**Background**

We make cable connectors for DC equipment. Installers of battery racks and solar inverters need a single-pole cable plug for our existing panel receptacle. Cabinet doors close just in front of the panel, so the cable must leave at a right angle, in whichever direction the site needs. The circuit is always isolated before the plug is fitted or removed.

**Goals**

- Carry 50 A continuously at 1500 V DC, as a connector without breaking capacity to IEC 61984.
- Lock by itself when pushed home. Hold a 150 N pull on the plug or on its cable.
- Release with one bare hand, with 20 N at most and no tool.
- IP67 when mated with a cable fitted; safe to the standard test finger when open.
- Made cost of 4 euros at most, at 200,000 plugs a year.

**Constraints**

- Receptacle: a 6.0 mm pin inside a shroud. The shroud's bore is 13.6 mm where it is to be sealed and widens towards its open end. Round that end is a collar of 19.5 mm outside diameter for the lock. Twenty index teeth fit a ring of 22 mm bore and set the cable's direction.
- Cable: 10 mm2 fine-stranded copper, jacket 6 to 8.5 mm. Installers carry hexagon crimping dies to DIN 46235, code 6.
- Room: 30 mm out from the face that the plug's front rim meets, 28 mm wide, and 85 mm from the top to the cable's exit.
- Mass: 60 g at most, since the plug hangs on its receptacle.
- Surroundings: -40 to 125 °C with the plug's own heating included, rain and short flooding, mostly shaded. Plastics to UL 94 V-0.
- We are a connector moulder with a small metal shop. Our assembly line is dry: no glue and no grease.

The designer's answer:

**What the door leaves us**

The limit that decides the layout is 30 mm in front of the panel. A straight plug with a bent cable fails at once: an 8.5 mm cable bent at four times its diameter needs 34 mm before any plug is counted. The conductor must turn the corner inside the head.

I put the cable's axis 12 mm behind the head's front face. The gland nut is 22.2 mm across its ribs, so it reaches 23.1 mm behind that face, or 24.1 mm from the front rim. The head is 24 mm wide.

The other cases are 50 A, a 150 N pull on plug or cable, 1 m of water (0.01 MPa), and jackets that differ by 2.5 mm.

**Turning 50 A through a right angle**

A one-piece contact would have no joint. But it spans about 10 x 20 x 56 mm, which is 100 g of copper to cut down to some 18 g. The cost limit rules that out.

I use two copper pieces: a turned socket and a forged lug with the crimp barrel. The socket's knurled spigot, 5.06 mm across, is pressed into a 5.0 mm hole and riveted over.

- Socket wall: 8.6 mm outside, 7 mm bore, 19.6 mm2, so 2.6 A/mm2.
- Spigot: 20 mm2, 2.5 A/mm2.
- Barrel: 6 mm outside, 4.5 mm bore, as die 6 wants. That is 12.4 mm2 and 4.0 A/mm2, or about 4.5 beside the sight hole, still below the cable's 5.

Solid copper grips a pin poorly, so a beryllium copper band sits in the socket. Its ten leaves arch in to a waist of about 5.7 mm, and the 6.0 mm pin moves each by about 0.15 mm. A leaf passes current both to the band's ring and through its tip to the socket's bore. All three pieces are silver plated.

**Keeping 1500 V away from fingers**

A contact that clips into a finished housing needs room and openings for its clips. I mould the housing round the contact instead, with 2.4 mm of nylon round most of the socket in the nose and no windows.

The touch guard cannot be part of that moulding. Its opening is 6.6 mm, and the 7 mm band must go in after moulding. So the guard is a separate nose sleeve. With no glue on the line, its tail is welded ultrasonically into the nose.

The sleeve's mouth is 8.6 mm across, too narrow for a 12 mm finger's shank, and live metal starts 6.7 mm behind the rim. Its head is also the front wall of the nose seal's groove.

**A lock that a thumb opens and a cable does not**

The button pushes sideways, so the latch tooth must sit on the far side of the collar to move clear. Level with the pin a 28 mm head is tight: a tooth that overlaps the collar by 1.4 mm and then moves 3 mm is left 2.65 mm for itself and the outer wall, and its link to the button would have to pass round the nose. The tooth therefore stands low and to the left, where the head runs down to the neck.

There the entering collar pushes more down than sideways. A rigid tooth would have to slide back dry under that load, since grease is barred. So the tooth sits on a 1.2 mm thick arm that bends down while the slider stays put. To pass the collar the tooth dips about 1.5 mm, 15.4 mm from the pad, so the root strain is 1.5 x 1.2 x 1.5 / 15.4² = 1.1%.

The tooth's back is square, so a pull does not cam it open. It bears on 5.2 mm2: 150 / 5.2 = 29 MPa. Pressing the button 3 mm clears the collar by about 0.35 mm. A stainless spring returns the slider, and a peg on a snap-in cover stops it.

**One gland for jackets of 6 to 8.5 mm**

A collet placed below the crimp would add the 15 mm by which it now surrounds the barrel. The plug would then be 91 mm high. So the clamp's tube goes round the crimp. Its eight fingers close to 5.5 mm, and a 45 degree cone in the nut drives them onto the jacket. Six face teeth on the neck stop the clamp from turning.

A solid rubber bush that admits 8.5 mm must close 1.25 mm a side on the thinnest cable. A thin lip with a 5.4 mm hole simply folds along the jacket. An O-ring closes the gap between neck and nut.

A brass nut would be strong, but 168 mm2 of wall over 30 mm is already 43 g. Glass-filled nylon keeps the mass and leaves no metal to touch.

**Shapes that 200,000 a year ask for**

- Housing, sleeve, button, cover and nut are injection moulded in PA6-GF30 V0, and the clamp in unfilled PA6 V0. Walls are cored and drafted.
- The housing parts through the neck's axis, so its halves form the M18 x 1.5 thread. The O-ring's seat lies beyond the thread on a stepped spigot that a slide draws off without a seam.
- The nut's bore narrows away from its thread, so an unscrewing core can leave.
- The socket is turned from bar, with a 1.2 mm cross hole that lets the plating bath through its blind bore.
- The lug is hot forged, which leaves the barrel soft for crimping. The band is stamped from hardened strip.
- The two silicone seals are compression moulded, with the partings kept off the sealing edges.

The 13 x 1.5 mm O-ring is bought.

**Order of assembly**

1. Press the socket into the lug and rivet it.
2. Mould the housing round them.
3. Insert the band and roll the socket's lip down on its ring.
4. Weld in the sleeve and stretch on the nose seal.
5. Fit the spring, push in the button and snap in the cover.
6. Fit the O-ring, then the clamp and the nut with its seal.

On site, nut, seal and clamp go over the cable before crimping. The barrel stands 14 mm free of the neck for the tool.

**Check against the brief**

- **Room:** met. 24.1 mm of 30 out, 25.0 mm of 28 wide over the button's ribs, and 76.4 mm of 85 high with the thickest cable, when the nut stops up to 1.3 mm short of the head.
- **Mass:** met, 45 g of the 60 allowed.
- **Receptacle and direction:** the fit is met on the sizes given, with a 13.4 mm nose in the 13.6 mm bore and a 20.3 mm cavity over the 19.5 mm collar. The direction, in 18 degree steps, is still open. The plug must be pulled to change it. Whether the sleeve's four coding ribs allow every step is to be tested on the receptacle; if not, they must go.
- **Cable and die:** the die is met; the jacket range is to be tested. The thickest jackets push the seal out of the nut. It then goes on by hand, and the clamp may leave it up to 1 mm short of its seat; if it leaks there, the pocket must grip it harder.
- **50 A:** temperature rise to be tested. At an estimated 0.3 milliohm the loss is 50² x 0.0003 = 0.75 W.
- **1500 V and IEC 61984:** to be tested, once clearances and creepage distances are worked out.
- **150 N on the plug:** to be tested. Play may raise the tooth's 29 MPa to about 50, and the housing wall ahead of it is only about 1 mm thick between the index teeth. Both must be worked out hot, and the wall thickened if it is too weak.
- **150 N on the cable:** to be tested on real jackets.
- **Locking and release:** to be tested; the spring is estimated at 10 N with the button fully in. The arm's 1.1% leaves out the sharp corner at its root, which needs a radius.
- **IP67:** to be tested. The nose seal is squeezed 25%, and 18% on the slack side when the nose lies over. An open plug is not watertight.
- **Test finger:** to be tested.
- **V-0:** not shown yet. The grades are V-0, but only from a rated thickness, to be checked against the cover's 0.8 mm legs and the sleeve's tail, about 0.7 mm thick just behind its head.
- **-40 to 125 °C:** to be tested, with long heat and stray sun on PA6 the main doubt.
- **Dry line:** met.
- **Cost:** not costed, so the 4 euros are unproven; pieces and assembly have to be priced at 200,000 a year. The two-piece contact, moulded threads and nylon nut serve it.

Two more weak spots remain. The band's leaves work close to their allowed stress, an estimate still to be tested, and their fault current is unproven. The nut is kept tight only by friction, so it needs a set torque, or a detent if that fails.

design.py (build123d, millimetres) builds the pieces and their assembly, and ends with product, the parts list, where each made piece names the folder of its shop programs. Its other words: bodies: what moves as one, the first standing still; joins: how the copies of a body hold; joints: a tree, each at 0 in the pose drawn; holds_by: the pair that keeps a setting, or hand, or load; flexible: thin and springy; stops: copies that meet at the end of a range; springs: their two ends; order: each copy with the way it comes from, and how far; show: about six seconds of the product at work; stands: false if it is held, hung or bolted down; set: formed after fitting; comes_out: pulls right out; limbs: a latch, tab or flap that bends as part of its piece; yearly: how many are made in a year; spec: the ratings, loads, sizes and flows of such a product; tools: tool points with their payload.

FILE: design.py
"""Right-angle single-pole plug, 1500 V DC, 50 A, with a side-release latch and a cable gland."""
from math import radians, tan

from build123d import *


DRAFT, GUIDE_DRAFT = 0.7, 0.5
SLOPE = tan(radians(DRAFT))

# Head. Origin: the pin's axis, in the front face; y runs back from there.
HEAD_R, HEAD_DROP, HEAD_DEPTH, HEAD_CHAMFER = 12, 25.5, 18, 1.5
RING_PROUD, RING_BORE, CAVITY_D, CAVITY_FLOOR = 1, 22, 20.3, 10.5
INDEX_TEETH, INDEX_LENGTH, INDEX_ROOT, INDEX_TIP = 20, 2.5, 0.8, 0.5
CROWN_STEPS = (8.5, 12), (11, 11.1), (12, 11.1), (12, 11.5), (15.3, 11.1), (15.3, 11.5), (HEAD_DEPTH, 11.4)  # thumb grip, (y, z)
PLUS_Y, PLUS_Z, PLUS_SIZE, PLUS_BAR, PLUS_PROUD = 3.8, -2.6, 3.2, 0.8, 0.25
RECESS_OUT, RECESS_IN, RECESS_FLOOR = 10.2, 6.8, 12.6  # coring of the back
SHELF_T, GUSSET_T, GUSSET_PITCH, GUSSET_TOP = 1.3, 1.3, 4.5, -5  # over the back of the neck

NOSE_D, NOSE_TIP, SLEEVE_BACK, STEP_ROOT = 13.4, -11.3, -8.9, -5.4
STEP_D, STEP_BORE, STEP_FLOOR = 11.5, 9.9, -3.3
SHEAR_L, SHEAR_BEAD = 1.5, 0.1  # ultrasonic shear joint all round the sleeve's tail, on the dry side of the seal
MOUTH_D, MOUTH_CHAMFER, MOUTH_DEPTH, THROAT_D, GUARD_D, GUARD_END = 8.6, 0.9, 5, 8.1, 6.6, -4.8
KEY_W, KEY_H = 1, 0.4
SEAL_BORE, SEAL_D, SEAL_W = 11.1, 12.2, 3.2  # free sizes
SEAL_RIB_D, SEAL_RIB_W, SEAL_RIB_PITCH = 14, 0.9, 1.6  # 14.3 on the step: the shroud squeezes 0.35 a side and leaves the nose 0.1 of play

# Neck: ISO M18 x 1.5, then a seamless spigot for an O-ring 13 x 1.5 and teeth that keep the clamp from turning
NECK_Y, NECK_BORE, NECK_FLOOR, THREAD_D, PITCH, THREAD_L, RUN_OUT = 12, 10.5, -27.6, 18, 1.5, 7, 0.8
LAND_D, LAND_L, GROOVE_D, GROOVE_W, ORING_D, CORD = 15.5, 1.7, 13.6, 2.1, 13, 1.5
DOGS, DOG_D, DOG_H, DOG_ROOT, DOG_TIP, DOG_PLAY = 6, 13.2, 1, 2.6, 1, 0.2
NECK_L = THREAD_L + LAND_L + GROOVE_W

# Button and latch. The tooth overlaps the collar by 1.4, on 5.2 mm2, and clears it by 0.35 when the button is pressed.
STROKE, PLAY, COLLAR_D = 3, 0.3, 19.5
PAD_Y, PAD_Z, PAD_W, PAD_H, PAD_T, PAD_FACE, PAD_R = 7, -15.2, 8.7, 16.3, 1.4, 12.6, 0.5
PAD_RIB_PITCH, PAD_RIB_L, PAD_RIB_W, PAD_RIB_H, SEAM = 5, 6, 1, 0.4, 0.25
PAD_BACK = PAD_FACE - PAD_T
SLIDER_Y, SLIDER_Z, SLIDER_W, SLIDER_H = 6.5, -17.5, 7.4, 11.4
CHANNEL_END, ARM_END, BODY_END, BODY_TOP, RIM = -10.7, -7.5, -4, -13.8, 1.4
RAIL_Z, RAIL_T, RAIL_H = -16.3, 1.1, 1.5
TOOTH_TOP, TOOTH_BACK, TOOTH_HEEL, TOOTH_CENTRE = -7.2, 8.5, 0.5, (2.6, -0.25)  # its edge is the collar's arc about that centre
RAMP_R, RAMP_END = 10, 7.5  # a conical lead-in of 20 degrees
ARM_UNDER, ARM_T, ARM_DIP = -11.6, 1.2, 5.5  # the entering collar bends the tooth's arm down by so many degrees; nothing need slide
HOOK_X, HOOK_H, HOOK_DEPTH, PEG_W = -5.6, 3, 1.4, 2.5
SPRING_Y, SPRING_D, SPRING_WIRE, SPRING_FITTED = 8.4, 3.3, 0.5, 14

# Spring cover
COVER_X, COVER_Z, COVER_W, COVER_H, COVER_T = -5.85, -20.5, 7.4, 7, 1.5
LEG_SPAN, LEG_T, LEG_W, LEG_PLAY, BARB_H, BARB_L, BARB_PLAY = 5.6, 0.8, 2.2, 0.15, 0.5, 1.5, 0.2
COVER_LEFT = COVER_X - COVER_W / 2

# Contact, for a pin of 6.0
SOCKET_Y, LIP_BORE, LIP_D, LIP_T = -4.6, 6.2, 7.8, 0.45
LIP_L, LIP_STOCK, LIP_LEAD = 0.9, 0.4, 0.2  # turned straight, with a lead-in for the band
SOCKET_D, SOCKET_BORE, BORE_DEPTH, PIN_DEPTH = 8.6, 7, 12.5, 14.3
BLEED_D, BLEED_Y = 1.2, 13.4  # lets the plating bath through the blind bore; the mould's core pin shuts it
SPIGOT_D, SPIGOT_LEAD, SPIGOT_HOLE, SPIGOT_MOUTH = 5.06, 0.6, 5, 5.6  # the spigot is straight-knurled
RIVET_D, RIVET_H, RIVET_STOCK = 7, 0.7, 1.4  # its end is riveted over the lug
SOCKET_L = NECK_Y - SOCKET_Y
LEAVES, LEAF_W, LEAF_ROOT, LEAF_ANGLE, BAND_T, BAND_BEND = 10, 1.3, 2.6, 4, 0.25, 0.5
BAND_L, BAND_RING, BAND_FLATS, BAND_SPLIT, WAIST_Z, WAIST_BEND = 11.8, 2.2, 6.76, 0.6, 6.6, 6
LUG_W, LUG_T, LUG_SHOULDER, LUG_END, SHANK_D = 10, 3.5, -27.1, -51.3, 8
FORGE_DRAFT, FORGE_STOCK = 5, 1
BARREL_D, CRIMP_D, CRIMP_DEPTH, CRIMP_MOUTH, SIGHT_D = 6, 4.5, 10, 5.1, 1.5  # DIN 46235, 10 mm2, die 6; 14 stand free of the neck
SIGHT_Z = LUG_END + CRIMP_DEPTH - SIGHT_D / 2

# Gland, for jackets of 6 to 8.5. Heights are from the nut's lower end.
# Drawn with the nut home; a jacket spreads the jaws, and the nut then comes tight up to 1.3 short of the head.
NUT_D, NUT_L, HEX_AF, HEX_H, HEX_R = 21.6, 37.6, 18, 4.2, 2
RIB_GROUPS, RIB_STEP, RIB_R, RIB_PROUD, RIB_FROM, RIB_TO = 6, 10.5, 0.65, 0.3, 6, 35.5
NUT_BORE, NUT_MINOR, POCKET_D, POCKET_FLOOR, EXIT_D = 15.9, 16.6, 11.8, 1.3, 9  # the thread's crests clear the O-ring
BUSH_D, BUSH_BORE, BUSH_L, BUSH_SQUEEZE, BUSH_LIP_D, BUSH_LIP_W = 12.2, 10, 4.6, 0.3, 5.4, 0.7
BUSH_LIP_Z, BUSH_RIM_D, BUSH_RIM_W = 1.1, 8.8, 0.8  # the clamp's fingers bear on the rim
FINGERS, FINGER_L, FINGER_SLOT, FINGER_D, TIP_D, FINGER_DRAFT = 8, 16, 1, 12.5, 9.6, 2.2  # long, so that they spring open by hand
JAW_D, JAW_MOUTH, JAW_LEAD, JAW_LAND, JAW_DRAFT, JAW_H = 5.5, 8.8, 1.8, 0.9, 5, 3.7  # the cone bears straight behind the land
CLAMP_BORE, FLANGE_D, FLANGE_T = 10.8, 15, 2.2

HEAD_Z = NUT_L
AXIS_Z = HEAD_Z + HEAD_DROP
CLAMP_Z = POCKET_FLOOR + BUSH_L - BUSH_SQUEEZE
CONE_Z = CLAMP_Z + (POCKET_D - TIP_D) / 2  # the nut's cone of 45 degrees starts at the mouth of the seal's pocket
CLAMP_L = HEAD_Z - NECK_L - CLAMP_Z
NUT_THREAD = (HEAD_Z - RUN_OUT, HEAD_Z - THREAD_L)
HIGH = (Align.CENTER, Align.MAX)


def facing(y, way):
    """The plane at y that looks to the front (-1) or to the back (1), with z up."""
    return Plane((0, y, 0), x_dir=(-way, 0, 0), z_dir=(0, way, 0))


def inward(x):
    """The plane at x that looks toward -x; its own x is -y."""
    return Plane((x, 0, 0), x_dir=(0, -1, 0), z_dir=(-1, 0, 0))


def span(x0, x1, y0, y1, mode=Mode.ADD):
    """A rectangle of the open sketch, between those edges."""
    with Locations(((x0 + x1) / 2, (y0 + y1) / 2)):
        Rectangle(abs(x1 - x0), abs(y1 - y0), mode=mode)


def point_of(d):
    """Length of the point of a 118 degree drill."""
    return d / 2 / tan(radians(59))


def button_channel():
    """Room for the button, the slider and its tooth."""
    floor = PAD_BACK - STROKE
    with BuildPart() as channel:
        with BuildSketch(inward(PAD_FACE)):
            with Locations((-PAD_Y, PAD_Z)):
                RectangleRounded(PAD_W + 2 * SEAM, PAD_H + 2 * SEAM, PAD_R + 0.1)
        extrude(amount=PAD_FACE - floor, taper=DRAFT)
        with BuildSketch(inward(floor)) as section:
            with Locations((-SLIDER_Y, SLIDER_Z)):
                Rectangle(SLIDER_W + 2 * PLAY, SLIDER_H + 2 * PLAY)
            span(-TOOTH_BACK - PLAY, SLIDER_W / 2 + PLAY - SLIDER_Y, SLIDER_Z, TOOTH_TOP + PLAY)
            with Locations((-SLIDER_Y, RAIL_Z)), GridLocations(SLIDER_W + 2 * PLAY, 0, 2, 1):
                Rectangle(2 * RAIL_H, RAIL_T, mode=Mode.SUBTRACT)
            fillet(section.vertices(), 0.4)
        extrude(amount=floor - CHANNEL_END, taper=GUIDE_DRAFT)
    return channel.part


def dogs(z, play=0):
    """Ring of face teeth that hang from the height z; their flanks find the notches as the nut turns"""
    root, tip, high = DOG_ROOT / 2 + play, DOG_TIP / 2, DOG_H + play
    with BuildPart() as teeth:
        for k in range(DOGS // 2):
            with BuildSketch(Plane.XZ.rotated((0, 0, k * 360 / DOGS))):
                Polygon((-root, z), (-tip, z - high), (tip, z - high), (root, z), align=None)
            extrude(amount=DOG_D, both=True)
        with BuildSketch(Plane.XY.offset(z)):
            Circle(DOG_D / 2 + play)
        extrude(amount=-high, mode=Mode.INTERSECT)
    return teeth.part


def make_housing():
    """Moulded round the riveted socket and lug."""
    shelf_end, thread_end, neck_end = NECK_Y + NUT_D / 2, -HEAD_DROP - THREAD_L, -HEAD_DROP - NECK_L
    with BuildPart() as housing:
        # Head, drafted both ways from the neck's axis
        for way, depth in ((-1, NECK_Y), (1, NUT_D / 2 + 1)):
            with BuildSketch(facing(NECK_Y, way)):
                Circle(HEAD_R)
                Rectangle(2 * HEAD_R, HEAD_DROP, align=HIGH)
            extrude(amount=depth, taper=DRAFT)

        # Front chamfers; the back is cut down to a round shelf with three gussets; thumb steps; the raised ring
        with BuildSketch():
            span(-HEAD_R - 1, HEAD_R + 1, HEAD_DEPTH, shelf_end + 2)
            with Locations((0, NECK_Y)):
                Circle(NUT_D / 2, mode=Mode.SUBTRACT)
            with Locations((-HEAD_R, 0), (HEAD_R, 0)):
                RegularPolygon(HEAD_CHAMFER, 4)
        extrude(amount=-HEAD_DROP, mode=Mode.SUBTRACT)
        with BuildSketch(facing(shelf_end + 2, -1)):
            span(-HEAD_R - 1, HEAD_R + 1, SHELF_T - HEAD_DROP, HEAD_R + 1)
            with GridLocations(GUSSET_PITCH, 0, 3, 1):
                Rectangle(GUSSET_T, HEAD_DROP, align=HIGH, mode=Mode.SUBTRACT)
        extrude(amount=shelf_end + 2 - HEAD_DEPTH, taper=DRAFT, mode=Mode.SUBTRACT)
        with BuildSketch(Plane.YZ):
            Polygon((HEAD_DEPTH, 1), (HEAD_DEPTH, GUSSET_TOP), (shelf_end + 1, SHELF_T - HEAD_DROP + 0.5), (shelf_end + 2, 1), align=None)
            Polygon(*CROWN_STEPS, (HEAD_DEPTH, HEAD_R + 1), (CROWN_STEPS[0][0], HEAD_R + 1), align=None)
        extrude(amount=HEAD_R, both=True, mode=Mode.SUBTRACT)
        with BuildSketch(facing(HEAD_CHAMFER, -1)):
            Circle(HEAD_R - (NECK_Y - HEAD_CHAMFER) * SLOPE)
        extrude(amount=HEAD_CHAMFER + RING_PROUD, taper=DRAFT)

        # Ring cavity and index teeth
        with BuildSketch(facing(-RING_PROUD, 1)):
            Circle(CAVITY_D / 2)
        extrude(amount=RING_PROUD + CAVITY_FLOOR, taper=DRAFT, mode=Mode.SUBTRACT)
        with BuildSketch(facing(-RING_PROUD, 1)):
            Circle(RING_BORE / 2)
            with PolarLocations(0, INDEX_TEETH, 180 / INDEX_TEETH):
                Polygon((CAVITY_D / 2 - 0.2, -INDEX_TIP / 2), (RING_BORE / 2, -INDEX_ROOT / 2), (RING_BORE / 2, INDEX_ROOT / 2),
                        (CAVITY_D / 2 - 0.2, INDEX_TIP / 2), align=None, mode=Mode.SUBTRACT)
        extrude(amount=INDEX_LENGTH, taper=DRAFT, mode=Mode.SUBTRACT)

        # Nose, with the step for its seal and the seat for the sleeve's tail
        with BuildSketch():
            Polygon((0, SLEEVE_BACK), (STEP_D / 2, SLEEVE_BACK), (STEP_D / 2, STEP_ROOT), (NOSE_D / 2, STEP_ROOT),
                    (NOSE_D / 2 + (CAVITY_FLOOR - STEP_ROOT) * tan(radians(GUIDE_DRAFT)), CAVITY_FLOOR), (0, CAVITY_FLOOR), align=None)
        revolve(axis=Axis.Y)
        with BuildSketch(facing(SLEEVE_BACK, 1)):
            Circle(STEP_BORE / 2)
        extrude(amount=STEP_FLOOR - SLEEVE_BACK, taper=GUIDE_DRAFT, mode=Mode.SUBTRACT)

        # Neck
        with BuildSketch(Plane.XZ.offset(-NECK_Y)) as neck:
            Polygon((0, 1 - HEAD_DROP), (THREAD_D / 2, 1 - HEAD_DROP), (THREAD_D / 2, thread_end), (LAND_D / 2, thread_end),
                    (LAND_D / 2 - LAND_L * SLOPE, thread_end - LAND_L), (GROOVE_D / 2 + GROOVE_W * SLOPE, thread_end - LAND_L),
                    (GROOVE_D / 2, neck_end), (0, neck_end), align=None)
            chamfer(neck.vertices().group_by(Axis.X)[-1].sort_by(Axis.Y)[0], PITCH / 2)
        revolve(axis=Axis((0, NECK_Y, 0), (0, 0, 1)))
        with Locations((0, NECK_Y, 0)):
            add(dogs(neck_end))
        with BuildSketch(Plane.XY.offset(neck_end - DOG_H)):
            with Locations((0, NECK_Y)):
                Circle(NECK_BORE / 2)
        extrude(amount=NECK_FLOOR - neck_end + DOG_H, taper=DRAFT, mode=Mode.SUBTRACT)

        # Latch channel, spring post, and the cover's seat, window and leg hole
        add(button_channel(), mode=Mode.SUBTRACT)
        with BuildSketch(Plane.YZ.offset(CHANNEL_END)):
            with Locations((SPRING_Y, COVER_Z)):
                Circle(SPRING_D / 2 - SPRING_WIRE - 0.1)
        extrude(amount=2, taper=5)
        with BuildSketch(facing(0, -1)):
            with Locations((COVER_X, COVER_Z)):
                Rectangle(COVER_W + 2 * SEAM, COVER_H + 2 * SEAM)
        extrude(amount=-COVER_T, mode=Mode.SUBTRACT)
        for right, y0, y1 in ((HOOK_X + PEG_W, 0, SLIDER_Y), (COVER_LEFT + LEG_W, CAVITY_FLOOR - 1, RECESS_FLOOR)):
            with BuildSketch(facing(y0, -1)):
                span(COVER_LEFT - LEG_PLAY, right + LEG_PLAY, COVER_Z - LEG_SPAN / 2 - 0.05, COVER_Z + LEG_SPAN / 2 + 0.05)
            extrude(amount=y0 - y1, mode=Mode.SUBTRACT)

        # Horseshoe recess that keeps the back's walls even
        with BuildSketch(facing(HEAD_DEPTH, -1)):
            for r, mode in ((RECESS_OUT, Mode.ADD), (RECESS_IN, Mode.SUBTRACT)):
                Circle(r, mode=mode)
                Rectangle(2 * r, HEAD_DROP - SHELF_T - 0.1, align=HIGH, mode=mode)
        extrude(amount=HEAD_DEPTH - RECESS_FLOOR, taper=DRAFT, mode=Mode.SUBTRACT)

        # Polarity cross
        with BuildSketch(Plane.YZ.offset(HEAD_R - PLUS_PROUD)):
            with Locations((PLUS_Y, PLUS_Z)):
                Rectangle(PLUS_SIZE, PLUS_BAR)
                Rectangle(PLUS_BAR, PLUS_SIZE)
        extrude(amount=2 * PLUS_PROUD)

        # Room of the contact
        with Locations((0, SOCKET_Y, 0)):
            add([make_socket(), socket_bore()], mode=Mode.SUBTRACT)
        with Locations(facing(NECK_Y, 1)):
            Cylinder(SPIGOT_MOUTH / 2, LUG_T, mode=Mode.SUBTRACT)
        with Locations((0, NECK_Y, 0)):
            add(make_lug(), mode=Mode.SUBTRACT)
    return housing.part


def make_nose_sleeve(welded=True):
    """Touch guard with four coding keys; its funnel leads the pin into the socket. Origin: the middle of its tip."""
    head, length, tail = SLEEVE_BACK - NOSE_TIP, GUARD_END - NOSE_TIP, STEP_BORE / 2
    lean, key_r = tan(radians(GUIDE_DRAFT)), MOUTH_D / 2 - KEY_H
    with BuildPart() as sleeve:
        with BuildSketch() as wall:
            Polygon((MOUTH_D / 2 + MOUTH_CHAMFER, 0), (NOSE_D / 2, 0), (NOSE_D / 2, head), (tail, head),
                    (tail - SHEAR_L * lean, head + SHEAR_L), (tail - 0.15, length), (GUARD_D / 2, length), (GUARD_D / 2, length - 0.6),
                    (THROAT_D / 2, MOUTH_DEPTH), (MOUTH_D / 2, MOUTH_CHAMFER), align=None)
            chamfer(wall.vertices().group_by(Axis.X)[-1].sort_by(Axis.Y)[0], 0.5)
            chamfer(wall.vertices().group_by(Axis.Y)[-1].sort_by(Axis.X)[-1], 0.4)
            if not welded:  # the bead, which melts into the gap round the tail's end
                span(tail - SHEAR_BEAD, tail + SHEAR_BEAD, head, head + SHEAR_L)
        revolve(axis=Axis.Y)
        for angle in range(0, 360, 90):
            with BuildSketch(Plane.XY.rotated((0, angle, 0))):
                Polygon((key_r + MOUTH_CHAMFER, 0), (MOUTH_D / 2 + MOUTH_CHAMFER, 0), (MOUTH_D / 2, MOUTH_DEPTH + 0.5),
                        (THROAT_D / 2 - KEY_H, MOUTH_DEPTH + 0.5), (key_r, MOUTH_CHAMFER), align=None)
            extrude(amount=KEY_W / 2, both=True)
    return sleeve.part


def make_nose_seal():
    """Band with two sealing ribs. Origin: the middle of its front face."""
    with BuildPart() as seal:
        with BuildSketch():
            span(0, SEAL_D / 2, 0, SEAL_W)
            with Locations((0, SEAL_W / 2)), GridLocations(0, SEAL_RIB_PITCH, 1, 2):
                SlotOverall(SEAL_RIB_D, SEAL_RIB_W)
            span(-SEAL_RIB_D, SEAL_BORE / 2, 0, SEAL_W, Mode.SUBTRACT)
        revolve(axis=Axis.Y)
    return seal.part


def tooth_ramp():
    """Room in front of the tooth: a cone from outside the collar to the tooth's edge"""
    with BuildPart() as ramp:
        with BuildSketch(facing(SLIDER_Y - SLIDER_W / 2, -1)):
            Circle(RAMP_R)
        with BuildSketch(facing(RAMP_END, -1)):
            with Locations(TOOTH_CENTRE):
                Circle(COLLAR_D / 2)
        loft()
    return ramp.part


def make_button():
    """Button, slider, hook and sprung latch tooth in one, in the head's coordinates."""
    bottom, front = SLIDER_Z - SLIDER_H / 2, SLIDER_Y - SLIDER_W / 2
    seat, groove = CHANNEL_END + SPRING_FITTED, RAIL_T / 2 + PLAY
    with BuildPart() as button:
        # Slider, grooved for the rails and cored from both sides, and over it the tooth on its arm
        with BuildSketch(facing(SLIDER_Y, -1)):
            span(BODY_END, PAD_BACK + 0.5, bottom, BODY_TOP)
            span(ARM_END, BODY_END, RAIL_Z - groove + 0.2, BODY_TOP)
            span(ARM_END, PAD_BACK + 0.5, ARM_UNDER, ARM_UNDER + ARM_T)
            span(ARM_END, TOOTH_HEEL, ARM_UNDER, TOOTH_TOP)
        extrude(amount=SLIDER_W / 2, taper=DRAFT)
        with BuildSketch(facing(front, -1)):
            span(ARM_END, PAD_BACK, RAIL_Z - groove, RAIL_Z + groove)
            span(seat + RIM, PAD_BACK - 0.5, bottom + RIM, RAIL_Z - groove - RIM)
        extrude(amount=(RIM - SLIDER_W) / 2, mode=Mode.SUBTRACT)
        mirror(about=facing(SLIDER_Y, -1))

        # Hook for the cover's peg, and the spring's pocket
        with BuildSketch(facing(SLIDER_Y, -1)):
            span(ARM_END, BODY_END + 1, COVER_Z - HOOK_H / 2, COVER_Z + HOOK_H / 2)
        extrude(amount=SLIDER_W / 2, taper=DRAFT)
        with BuildSketch(facing(front, -1)):
            span(HOOK_X, HOOK_X + PEG_W + STROKE + 0.5, COVER_Z - HOOK_H / 2, COVER_Z + HOOK_H / 2)
        extrude(amount=-HOOK_DEPTH, mode=Mode.SUBTRACT)
        with BuildSketch(facing(SLIDER_Y + SLIDER_W / 2, -1)):
            span(ARM_END, seat, COVER_Z - SPRING_D / 2 - 0.2, COVER_Z + SPRING_D / 2 + 0.2)
        extrude(amount=SLIDER_W / 2, taper=DRAFT, mode=Mode.SUBTRACT)

        # The tooth's ramp, edge and square back; a pull lays it on the channel's front wall
        add(tooth_ramp(), mode=Mode.SUBTRACT)
        with BuildSketch(facing(RAMP_END, -1)):
            with Locations(TOOTH_CENTRE):
                Circle(COLLAR_D / 2)
        extrude(amount=-SLIDER_W, mode=Mode.SUBTRACT)
        with BuildSketch(facing(TOOTH_BACK, -1)):
            span(ARM_END, PAD_FACE, ARM_UNDER, TOOTH_TOP)
        extrude(amount=-SLIDER_W, mode=Mode.SUBTRACT)

        # Pad with three ribs
        with BuildSketch(Plane.YZ.offset(PAD_BACK)):
            with Locations((PAD_Y, PAD_Z)):
                RectangleRounded(PAD_W, PAD_H, PAD_R)
        extrude(amount=PAD_T)
        fillet(button.faces().sort_by(Axis.X)[-1].edges(), 0.3)
        with BuildSketch(Plane.YZ.offset(PAD_FACE)):
            with Locations((PAD_Y, PAD_Z)), GridLocations(0, PAD_RIB_PITCH, 1, 3):
                SlotOverall(PAD_RIB_L, PAD_RIB_W)
        extrude(amount=PAD_RIB_H)
        fillet(button.edges().group_by(Axis.X)[-1], 0.35)
    return button.part


def make_spring_cover():
    """Flush plate with two snap legs and the peg that stops the slider. Origin: the middle of its face."""
    left, out, barb = Plane.YZ.offset(-COVER_W / 2), LEG_SPAN / 2, RECESS_FLOOR + BARB_PLAY
    with BuildPart() as cover:
        with BuildSketch(left):
            span(0, COVER_T, -COVER_H / 2, COVER_H / 2)
        extrude(amount=COVER_W, taper=DRAFT)
        with BuildSketch(left):  # legs
            Polygon((1, out - LEG_T), (barb + BARB_L, out - LEG_T), (barb + BARB_L, out - 0.2), (barb + 0.3, out + BARB_H),
                    (barb, out + BARB_H), (barb, out), (1, out), align=None)
            mirror(about=Plane.XZ)
        extrude(amount=LEG_W)
        with BuildSketch(Plane.YZ.offset(HOOK_X - COVER_X)):  # peg
            span(1, SLIDER_Y - SLIDER_W / 2 + HOOK_DEPTH - PLAY, PLAY - HOOK_H / 2, HOOK_H / 2 - PLAY)
        extrude(amount=PEG_W)
    return cover.part


def make_return_spring():
    with BuildPart() as spring:
        with BuildSketch():
            Circle(SPRING_D / 2)
            Circle(SPRING_D / 2 - SPRING_WIRE, mode=Mode.SUBTRACT)
        extrude(amount=SPRING_FITTED)
    return spring.part


def socket_bore():
    """Seat for the band and room for the pin"""
    with BuildPart() as bore:
        with BuildSketch():
            Polygon((0, -LIP_STOCK), (SOCKET_BORE / 2 + LIP_LEAD, -LIP_STOCK), (SOCKET_BORE / 2, LIP_T - 0.1), (SOCKET_BORE / 2, BORE_DEPTH),
                    (LIP_BORE / 2, BORE_DEPTH), (LIP_BORE / 2, PIN_DEPTH), (0, PIN_DEPTH + point_of(LIP_BORE)), align=None)
        revolve(axis=Axis.Y)
    return bore.part


def make_socket(riveted=True, rolled=True):
    """Origin: the middle of its mouth. The spigot is riveted over the lug; after moulding the lip is rolled down on the band."""
    back, r = SOCKET_L + LUG_T, SOCKET_D / 2
    with BuildPart() as socket:
        with BuildSketch() as body:
            span(0, LIP_D / 2, LIP_T if rolled else -LIP_STOCK, LIP_L)
            span(0, r, LIP_L, SOCKET_L)
            span(0, SPIGOT_D / 2, SOCKET_L, back)
            if riveted:
                span(0, RIVET_D / 2, back, back + RIVET_H)
                fillet(body.vertices().group_by(Axis.Y)[-1].sort_by(Axis.X)[-1], 0.5)
            else:
                span(0, SPIGOT_D / 2, back, back + RIVET_STOCK)
                chamfer(body.vertices().group_by(Axis.Y)[-1].sort_by(Axis.X)[-1], SPIGOT_LEAD / 2)
        revolve(axis=Axis.Y)
        add(socket_bore(), mode=Mode.SUBTRACT)
        if rolled:
            with BuildSketch() as lip:
                span(LIP_BORE / 2, LIP_D / 2, 0, LIP_T)
                fillet(lip.vertices().group_by(Axis.Y)[0], 0.3)
            revolve(axis=Axis.Y)
        with Locations((0, BLEED_Y, r)):
            Hole(BLEED_D / 2, r)
    return socket.part


def make_contact_band():
    """Split crown whose leaves arch in to a waist of 5.7 and stand on the socket's bore with their tips"""
    out, slope = BAND_FLATS / 2, tan(radians(LEAF_ANGLE))
    waist = out - (WAIST_Z - LEAF_ROOT) * slope
    line = [(out, BAND_RING), (out, LEAF_ROOT), (waist, WAIST_Z), (waist + (BAND_L - WAIST_Z) * slope, BAND_L)]
    with BuildPart() as band:
        with BuildSketch(Plane.XZ) as side:
            Polygon(*line, *[(x - BAND_T, z) for x, z in reversed(line)], align=None)
            fillet(side.vertices().group_by(Axis.Y)[2], WAIST_BEND)
        leaf = extrude(amount=LEAF_W / 2, both=True, mode=Mode.PRIVATE)
        with BuildSketch() as ring:
            RegularPolygon(out, LEAVES, major_radius=False, rotation=180 / LEAVES)
            fillet(ring.vertices(), BAND_BEND + BAND_T)
            offset(amount=-BAND_T, mode=Mode.SUBTRACT)
            Rectangle(2 * out, BAND_SPLIT, align=(Align.MIN, Align.CENTER), rotation=180 / LEAVES, mode=Mode.SUBTRACT)
        extrude(amount=BAND_RING)
        with PolarLocations(0, LEAVES):
            add(leaf)
    return band.part


def make_lug(machined=True):
    """Forged pad and turned crimp barrel. Origin: the socket's hole, in the pad's flat face"""
    r, top, end = SHANK_D / 2, 0.5 - HEAD_DROP, LUG_END - FORGE_STOCK
    with BuildPart() as lug:
        with BuildSketch(facing(0, 1)):
            with Locations((0, (top + LUG_W / 2 - 1.8) / 2)):
                SlotOverall(LUG_W / 2 - top + 1.8, LUG_W, rotation=90)
        extrude(amount=LUG_T, taper=FORGE_DRAFT)
        fillet(lug.faces().sort_by(Axis.Y)[-1].edges(), 1)
        with BuildSketch(Plane.XZ) as shank:
            Polygon((0, end), (r, end + r * tan(radians(FORGE_DRAFT))), (r, top), (0, top), align=None)
            for corner, radius in ((0, 0.8), (-1, 1.5)):
                fillet(shank.vertices().group_by(Axis.X)[-1].sort_by(Axis.Y)[corner], radius)
        revolve(axis=Axis.Z)
        if machined:
            with BuildSketch(Plane.XZ):
                span(0, SHANK_D, end, LUG_SHOULDER)
                Polygon((0, LUG_SHOULDER), (0, LUG_END + CRIMP_DEPTH + point_of(CRIMP_D)), (CRIMP_D / 2, LUG_END + CRIMP_DEPTH),
                        (CRIMP_D / 2, LUG_END + (CRIMP_MOUTH - CRIMP_D) / 2), (CRIMP_MOUTH / 2, LUG_END), (BARREL_D / 2, LUG_END),
                        (BARREL_D / 2, LUG_SHOULDER), align=None, mode=Mode.SUBTRACT)
            revolve(axis=Axis.Z, mode=Mode.SUBTRACT)
            with Locations(facing(0, -1)):
                CounterSinkHole(SPIGOT_HOLE / 2, SPIGOT_MOUTH / 2, counter_sink_angle=90)
            with Locations(facing(-BARREL_D / 2, -1) * Pos(0, SIGHT_Z)):  # shows the strands, and lets the plating bath through
                Hole(SIGHT_D / 2, BARREL_D / 2)
    return lug.part


def make_gland_nut():
    start, end = NUT_THREAD
    low = NUT_BORE / 2 - (end - CONE_Z) * tan(radians(GUIDE_DRAFT))
    with BuildPart() as nut:
        with Locations((0, 0, HEX_H)):
            Cylinder(NUT_D / 2, NUT_L - HEX_H, align=(Align.CENTER, Align.CENTER, Align.MIN))
        fillet(nut.edges().filter_by(GeomType.CIRCLE), 0.5)
        with BuildSketch(Plane.XY.offset(HEX_H).rotated((180, 0, 0))) as hexagon:
            RegularPolygon(HEX_AF / 2, 6, major_radius=False, rotation=30)
            fillet(hexagon.vertices(), HEX_R)
        extrude(amount=HEX_H, taper=DRAFT)
        fillet(nut.edges().group_by(Axis.Z)[0], 0.3)
        with BuildPart(mode=Mode.PRIVATE) as rib:
            with BuildSketch(Plane.XZ):
                with Locations((0, (RIB_FROM + RIB_TO) / 2)):
                    SlotOverall(RIB_TO - RIB_FROM, 2 * RIB_R, rotation=90)
                split(bisect_by=Plane.YZ)
            revolve(axis=Axis.Z)
        for step in (-RIB_STEP, 0, RIB_STEP):
            with PolarLocations(NUT_D / 2 + RIB_PROUD - RIB_R, RIB_GROUPS, 30 + step):
                add(rib.part, rotation=(0, 0, 180))
        with BuildSketch(Plane.XZ):  # exit, seal's pocket, cone, bore and lead-in for the O-ring, thread
            Polygon((0, 0), (EXIT_D / 2 + 0.5, 0), (EXIT_D / 2, 0.5), (EXIT_D / 2, POCKET_FLOOR), (POCKET_D / 2 - BUSH_L * SLOPE, POCKET_FLOOR),
                    (POCKET_D / 2, CONE_Z), (low, CONE_Z + low - POCKET_D / 2), (NUT_BORE / 2, end - 0.7), (NUT_MINOR / 2, end),
                    (THREAD_D / 2, end), (THREAD_D / 2, start), (THREAD_D / 2 + 0.3, NUT_L), (0, NUT_L), align=None)
        revolve(axis=Axis.Z, mode=Mode.SUBTRACT)
    return nut.part


def clamp_bore():
    """Room inside the clamp's tube and jaws"""
    root = CLAMP_BORE / 2 - (CLAMP_L - FINGER_L) * SLOPE
    with BuildPart() as bore:
        with BuildSketch(Plane.XZ):
            Polygon((0, 0), (JAW_MOUTH / 2, 0), (JAW_D / 2, JAW_LEAD), (JAW_D / 2 + JAW_LAND * tan(radians(JAW_DRAFT)), JAW_LEAD + JAW_LAND),
                    (root - (FINGER_L - JAW_H) * tan(radians(FINGER_DRAFT)), JAW_H), (root, FINGER_L), (CLAMP_BORE / 2, CLAMP_L), (0, CLAMP_L), align=None)
        revolve(axis=Axis.Z)
    return bore.part


def make_cable_clamp():
    """Collet that stands keyed on the neck, backs the O-ring and covers the crimp. Origin: the fingers' tips"""
    r, tip, under = FINGER_D / 2, TIP_D / 2, CLAMP_L - FLANGE_T
    with BuildPart() as clamp:
        with BuildSketch(Plane.XZ):
            Polygon((0, 0), (tip, 0), (r, r - tip), (r + under * SLOPE, under), (FLANGE_D / 2, under), (FLANGE_D / 2, CLAMP_L), (0, CLAMP_L), align=None)
        revolve(axis=Axis.Z)
        add([clamp_bore(), dogs(CLAMP_L, DOG_PLAY)], mode=Mode.SUBTRACT)
        with BuildSketch():
            for k in range(FINGERS // 2):
                Rectangle(2 * FLANGE_D, FINGER_SLOT, rotation=k * 360 / FINGERS)
        extrude(amount=FINGER_L, taper=GUIDE_DRAFT, mode=Mode.SUBTRACT)
    return clamp.part


def make_cable_seal():
    """Thin bush, tight in the nut's pocket, whose lip folds along the jacket into the room under the rim. Origin: its outer end"""
    with BuildPart() as bush:
        with BuildSketch(Plane.XZ):
            span(BUSH_BORE / 2, BUSH_D / 2, 0, BUSH_L)
            span(BUSH_RIM_D / 2, BUSH_D / 2, BUSH_L - BUSH_RIM_W, BUSH_L)
            with Locations(((BUSH_LIP_D + BUSH_D) / 4, BUSH_LIP_Z)):
                SlotOverall((BUSH_D - BUSH_LIP_D) / 2, BUSH_LIP_W)
        revolve(axis=Axis.Z)
    return bush.part


def make_o_ring():
    with BuildPart() as ring:
        Torus((ORING_D + CORD) / 2, CORD / 2)
    return ring.part


if __name__ == "__main__":
    assembly = Compound(children=[
        Location((0, 0, AXIS_Z)) * make_housing(),  # Housing-1
        Location((0, NOSE_TIP, AXIS_Z)) * make_nose_sleeve(),  # Nose sleeve-1
        Location((0, (SLEEVE_BACK + STEP_ROOT - SEAL_W) / 2, AXIS_Z)) * make_nose_seal(),  # Nose seal-1
        Location((0, 0, AXIS_Z)) * make_button(),  # Button-1
        Location((COVER_X, 0, AXIS_Z + COVER_Z)) * make_spring_cover(),  # Spring cover-1
        Location((CHANNEL_END, SPRING_Y, AXIS_Z + COVER_Z), (0, 90, 0)) * make_return_spring(),  # Return spring-1
        Location((0, SOCKET_Y, AXIS_Z)) * make_socket(),  # Socket-1
        Location((0, SOCKET_Y + LIP_T, AXIS_Z), (-90, 0, 0)) * make_contact_band(),  # Contact band-1
        Location((0, NECK_Y, AXIS_Z)) * make_lug(),  # Lug-1
        Location((0, NECK_Y, HEAD_Z - NECK_L + GROOVE_W / 2)) * make_o_ring(),  # Neck O-ring-1
        Location((0, NECK_Y, 0)) * make_gland_nut(),  # Gland nut-1
        Location((0, NECK_Y, CLAMP_Z)) * make_cable_clamp(),  # Cable clamp-1
        Location((0, NECK_Y, POCKET_FLOOR)) * make_cable_seal(),  # Cable seal-1
    ])

NYLON, FILLED, BLACK = "PA6 V0", "PA6-GF30 V0", "#2b2b2d plastic"
NECK_THREAD = {"male": True, "d": THREAD_D, "pitch": PITCH, "from": [0, NECK_Y, -HEAD_DROP], "to": [0, NECK_Y, -HEAD_DROP - THREAD_L]}
GLAND_THREAD = {"male": False, "d": THREAD_D, "pitch": PITCH, "from": [0, 0, NUT_THREAD[0]], "to": [0, 0, NUT_THREAD[1]]}
FRONT, RIGHT, BELOW, ABOVE = [0, -1, 0], [1, 0, 0], [0, 0, -1], [0, 0, 1]
UNSCREWED = 360 * 6

product = {
    "name": "Right-angle 1500 V DC battery and inverter plug",
    "yearly": 200000,
    "pieces": {
        "Housing": {"folder": "housing", "material": FILLED, "finish": BLACK, "threads": [NECK_THREAD]},
        "Nose sleeve": {"folder": "nose_sleeve", "material": FILLED, "finish": BLACK},
        "Nose seal": {"folder": "nose_seal", "material": "silicone", "finish": "black rubber"},
        "Button": {"folder": "button", "material": FILLED, "finish": BLACK},
        "Spring cover": {"folder": "spring_cover", "material": FILLED, "finish": BLACK},
        "Return spring": {"folder": "return_spring", "material": "stainless steel 304", "finish": "stainless steel"},
        "Socket": {"folder": "socket", "material": "copper ETP", "finish": "silver", "set": True},
        # The band's strip is C17200 in a mill-hardened spring temper
        "Contact band": {"folder": "contact_band", "material": "beryllium copper", "finish": "silver", "flexible": True},
        "Lug": {"folder": "lug", "material": "copper ETP", "finish": "silver"},
        "Neck O-ring": {"bought": "ORING 13x1.5", "material": "silicone"},
        "Gland nut": {"folder": "gland_nut", "material": FILLED, "finish": BLACK, "threads": [GLAND_THREAD]},
        "Cable clamp": {"folder": "cable_clamp", "material": NYLON, "finish": BLACK},
        "Cable seal": {"folder": "cable_seal", "material": "silicone", "finish": "black rubber"},
    },
    "bodies": {"plug": ["Housing-1"], "slider": ["Button-1"], "gland": ["Gland nut-1", "Cable seal-1"]},
    # The spigot is pressed in and riveted, the lip rolled down on the band's ring, the sleeve welded ultrasonically
    "joins": [["Socket-1", "Lug-1", "press"], ["Socket-1", "Lug-1", "stake"], ["Socket-1", "Contact band-1", "stake"],
              ["Housing-1", "Socket-1", "overmould"], ["Housing-1", "Lug-1", "overmould"],
              ["Nose sleeve-1", "Housing-1", "weld"], ["Spring cover-1", "Housing-1", "snap"], ["Cable seal-1", "Gland nut-1", "press"]],
    "joints": [
        {"name": "release", "type": "slide", "on": "plug", "moves": "slider", "at": [PAD_FACE, PAD_Y, AXIS_Z + PAD_Z], "axis": [-1, 0, 0], "range": [0, STROKE]},
        {"name": "nut", "type": "screw", "on": "plug", "moves": "gland", "at": [0, NECK_Y, HEAD_Z], "axis": BELOW, "pitch": PITCH,
         "range": [0, UNSCREWED], "comes_out": True, "holds_by": ["Neck O-ring-1", "Gland nut-1"]},
    ],
    "limbs": [{"name": "tooth", "of": "Button-1", "box": [[ARM_END - 1, 0, ARM_UNDER - 0.5], [PAD_BACK - 0.1, NECK_Y, TOOTH_TOP + 1]],
               "at": [PAD_BACK, SLIDER_Y, AXIS_Z + ARM_UNDER + ARM_T / 2], "axis": FRONT, "range": [0, ARM_DIP]}],
    "stops": [{"joint": "release", "at": 0, "between": ["Button-1", "Spring cover-1"]},
              {"joint": "release", "at": STROKE, "between": ["Button-1", "Housing-1"]},
              {"joint": "nut", "at": 0, "between": ["Gland nut-1", "Housing-1"]}],
    "springs": [{"copy": "Return spring-1", "from": ["plug", [CHANNEL_END, SPRING_Y, AXIS_Z + COVER_Z]],
                 "to": ["slider", [CHANNEL_END + SPRING_FITTED, SPRING_Y, AXIS_Z + COVER_Z]]}],
    "order": [
        {"put": ["Lug-1"]},
        {"put": ["Socket-1"], "from": FRONT, "travel": 8},
        {"put": ["Housing-1"], "from": ABOVE, "travel": 45},  # moulded round them
        {"put": ["Contact band-1"], "from": FRONT, "travel": 18},
        {"put": ["Nose sleeve-1"], "from": FRONT, "travel": 6},
        {"put": ["Nose seal-1"], "from": FRONT, "travel": 8},
        {"put": ["Return spring-1"], "from": RIGHT, "travel": 25},
        {"put": ["Button-1"], "from": RIGHT, "travel": 22},
        {"put": ["Spring cover-1"], "from": FRONT, "travel": 16},  # the button is held half in until the peg is in its hook
        {"put": ["Neck O-ring-1"], "from": BELOW, "travel": 20},
        # On site nut, seal and clamp go over the cable before it is crimped
        {"put": ["Cable clamp-1"], "from": BELOW, "travel": 18},
        {"group": "gland", "steps": [{"put": ["Gland nut-1"]}, {"put": ["Cable seal-1"], "from": ABOVE, "travel": 38}]},
        {"put": ["@gland"], "from": BELOW, "travel": 33},
    ],
    "show": [{"move": {"nut": UNSCREWED}, "seconds": 2}, {"move": {"nut": 0}, "seconds": 2},
             {"move": {"tooth": ARM_DIP}, "seconds": 0.6}, {"move": {"tooth": 0}, "seconds": 0.2},
             {"move": {"release": STROKE}, "seconds": 0.8}, {"move": {"release": 0}, "seconds": 0.4}],
    "stands": False,  # it hangs on its receptacle
    "spec": {"volts": 1500, "amps": 50, "ka": 1.2, "watts_lost": 0.75, "ip": 67, "celsius": [-40, 125], "grams": 45,
             "mates": [["Socket-1", "6 mm pin"], ["Housing-1", "receptacle shroud 13.6"], ["Lug-1", "crimp barrel 10 mm2"]],
             "swap": {"pull": [0, 1, 0], "grip": "Housing-1", "release": "release", "live": False, "tools": False},
             "work": [{"drive": "release", "by": "finger", "out": "release", "travel": STROKE}],
             "loads": [{"on": "Button-1", "newtons": 150, "way": FRONT, "at": [BODY_END, TOOTH_BACK, AXIS_Z + TOOTH_TOP - 1.1]},
                       {"on": "Socket-1", "newtons": 75, "way": FRONT}, {"on": "Lug-1", "newtons": 150, "way": BELOW}]},
}
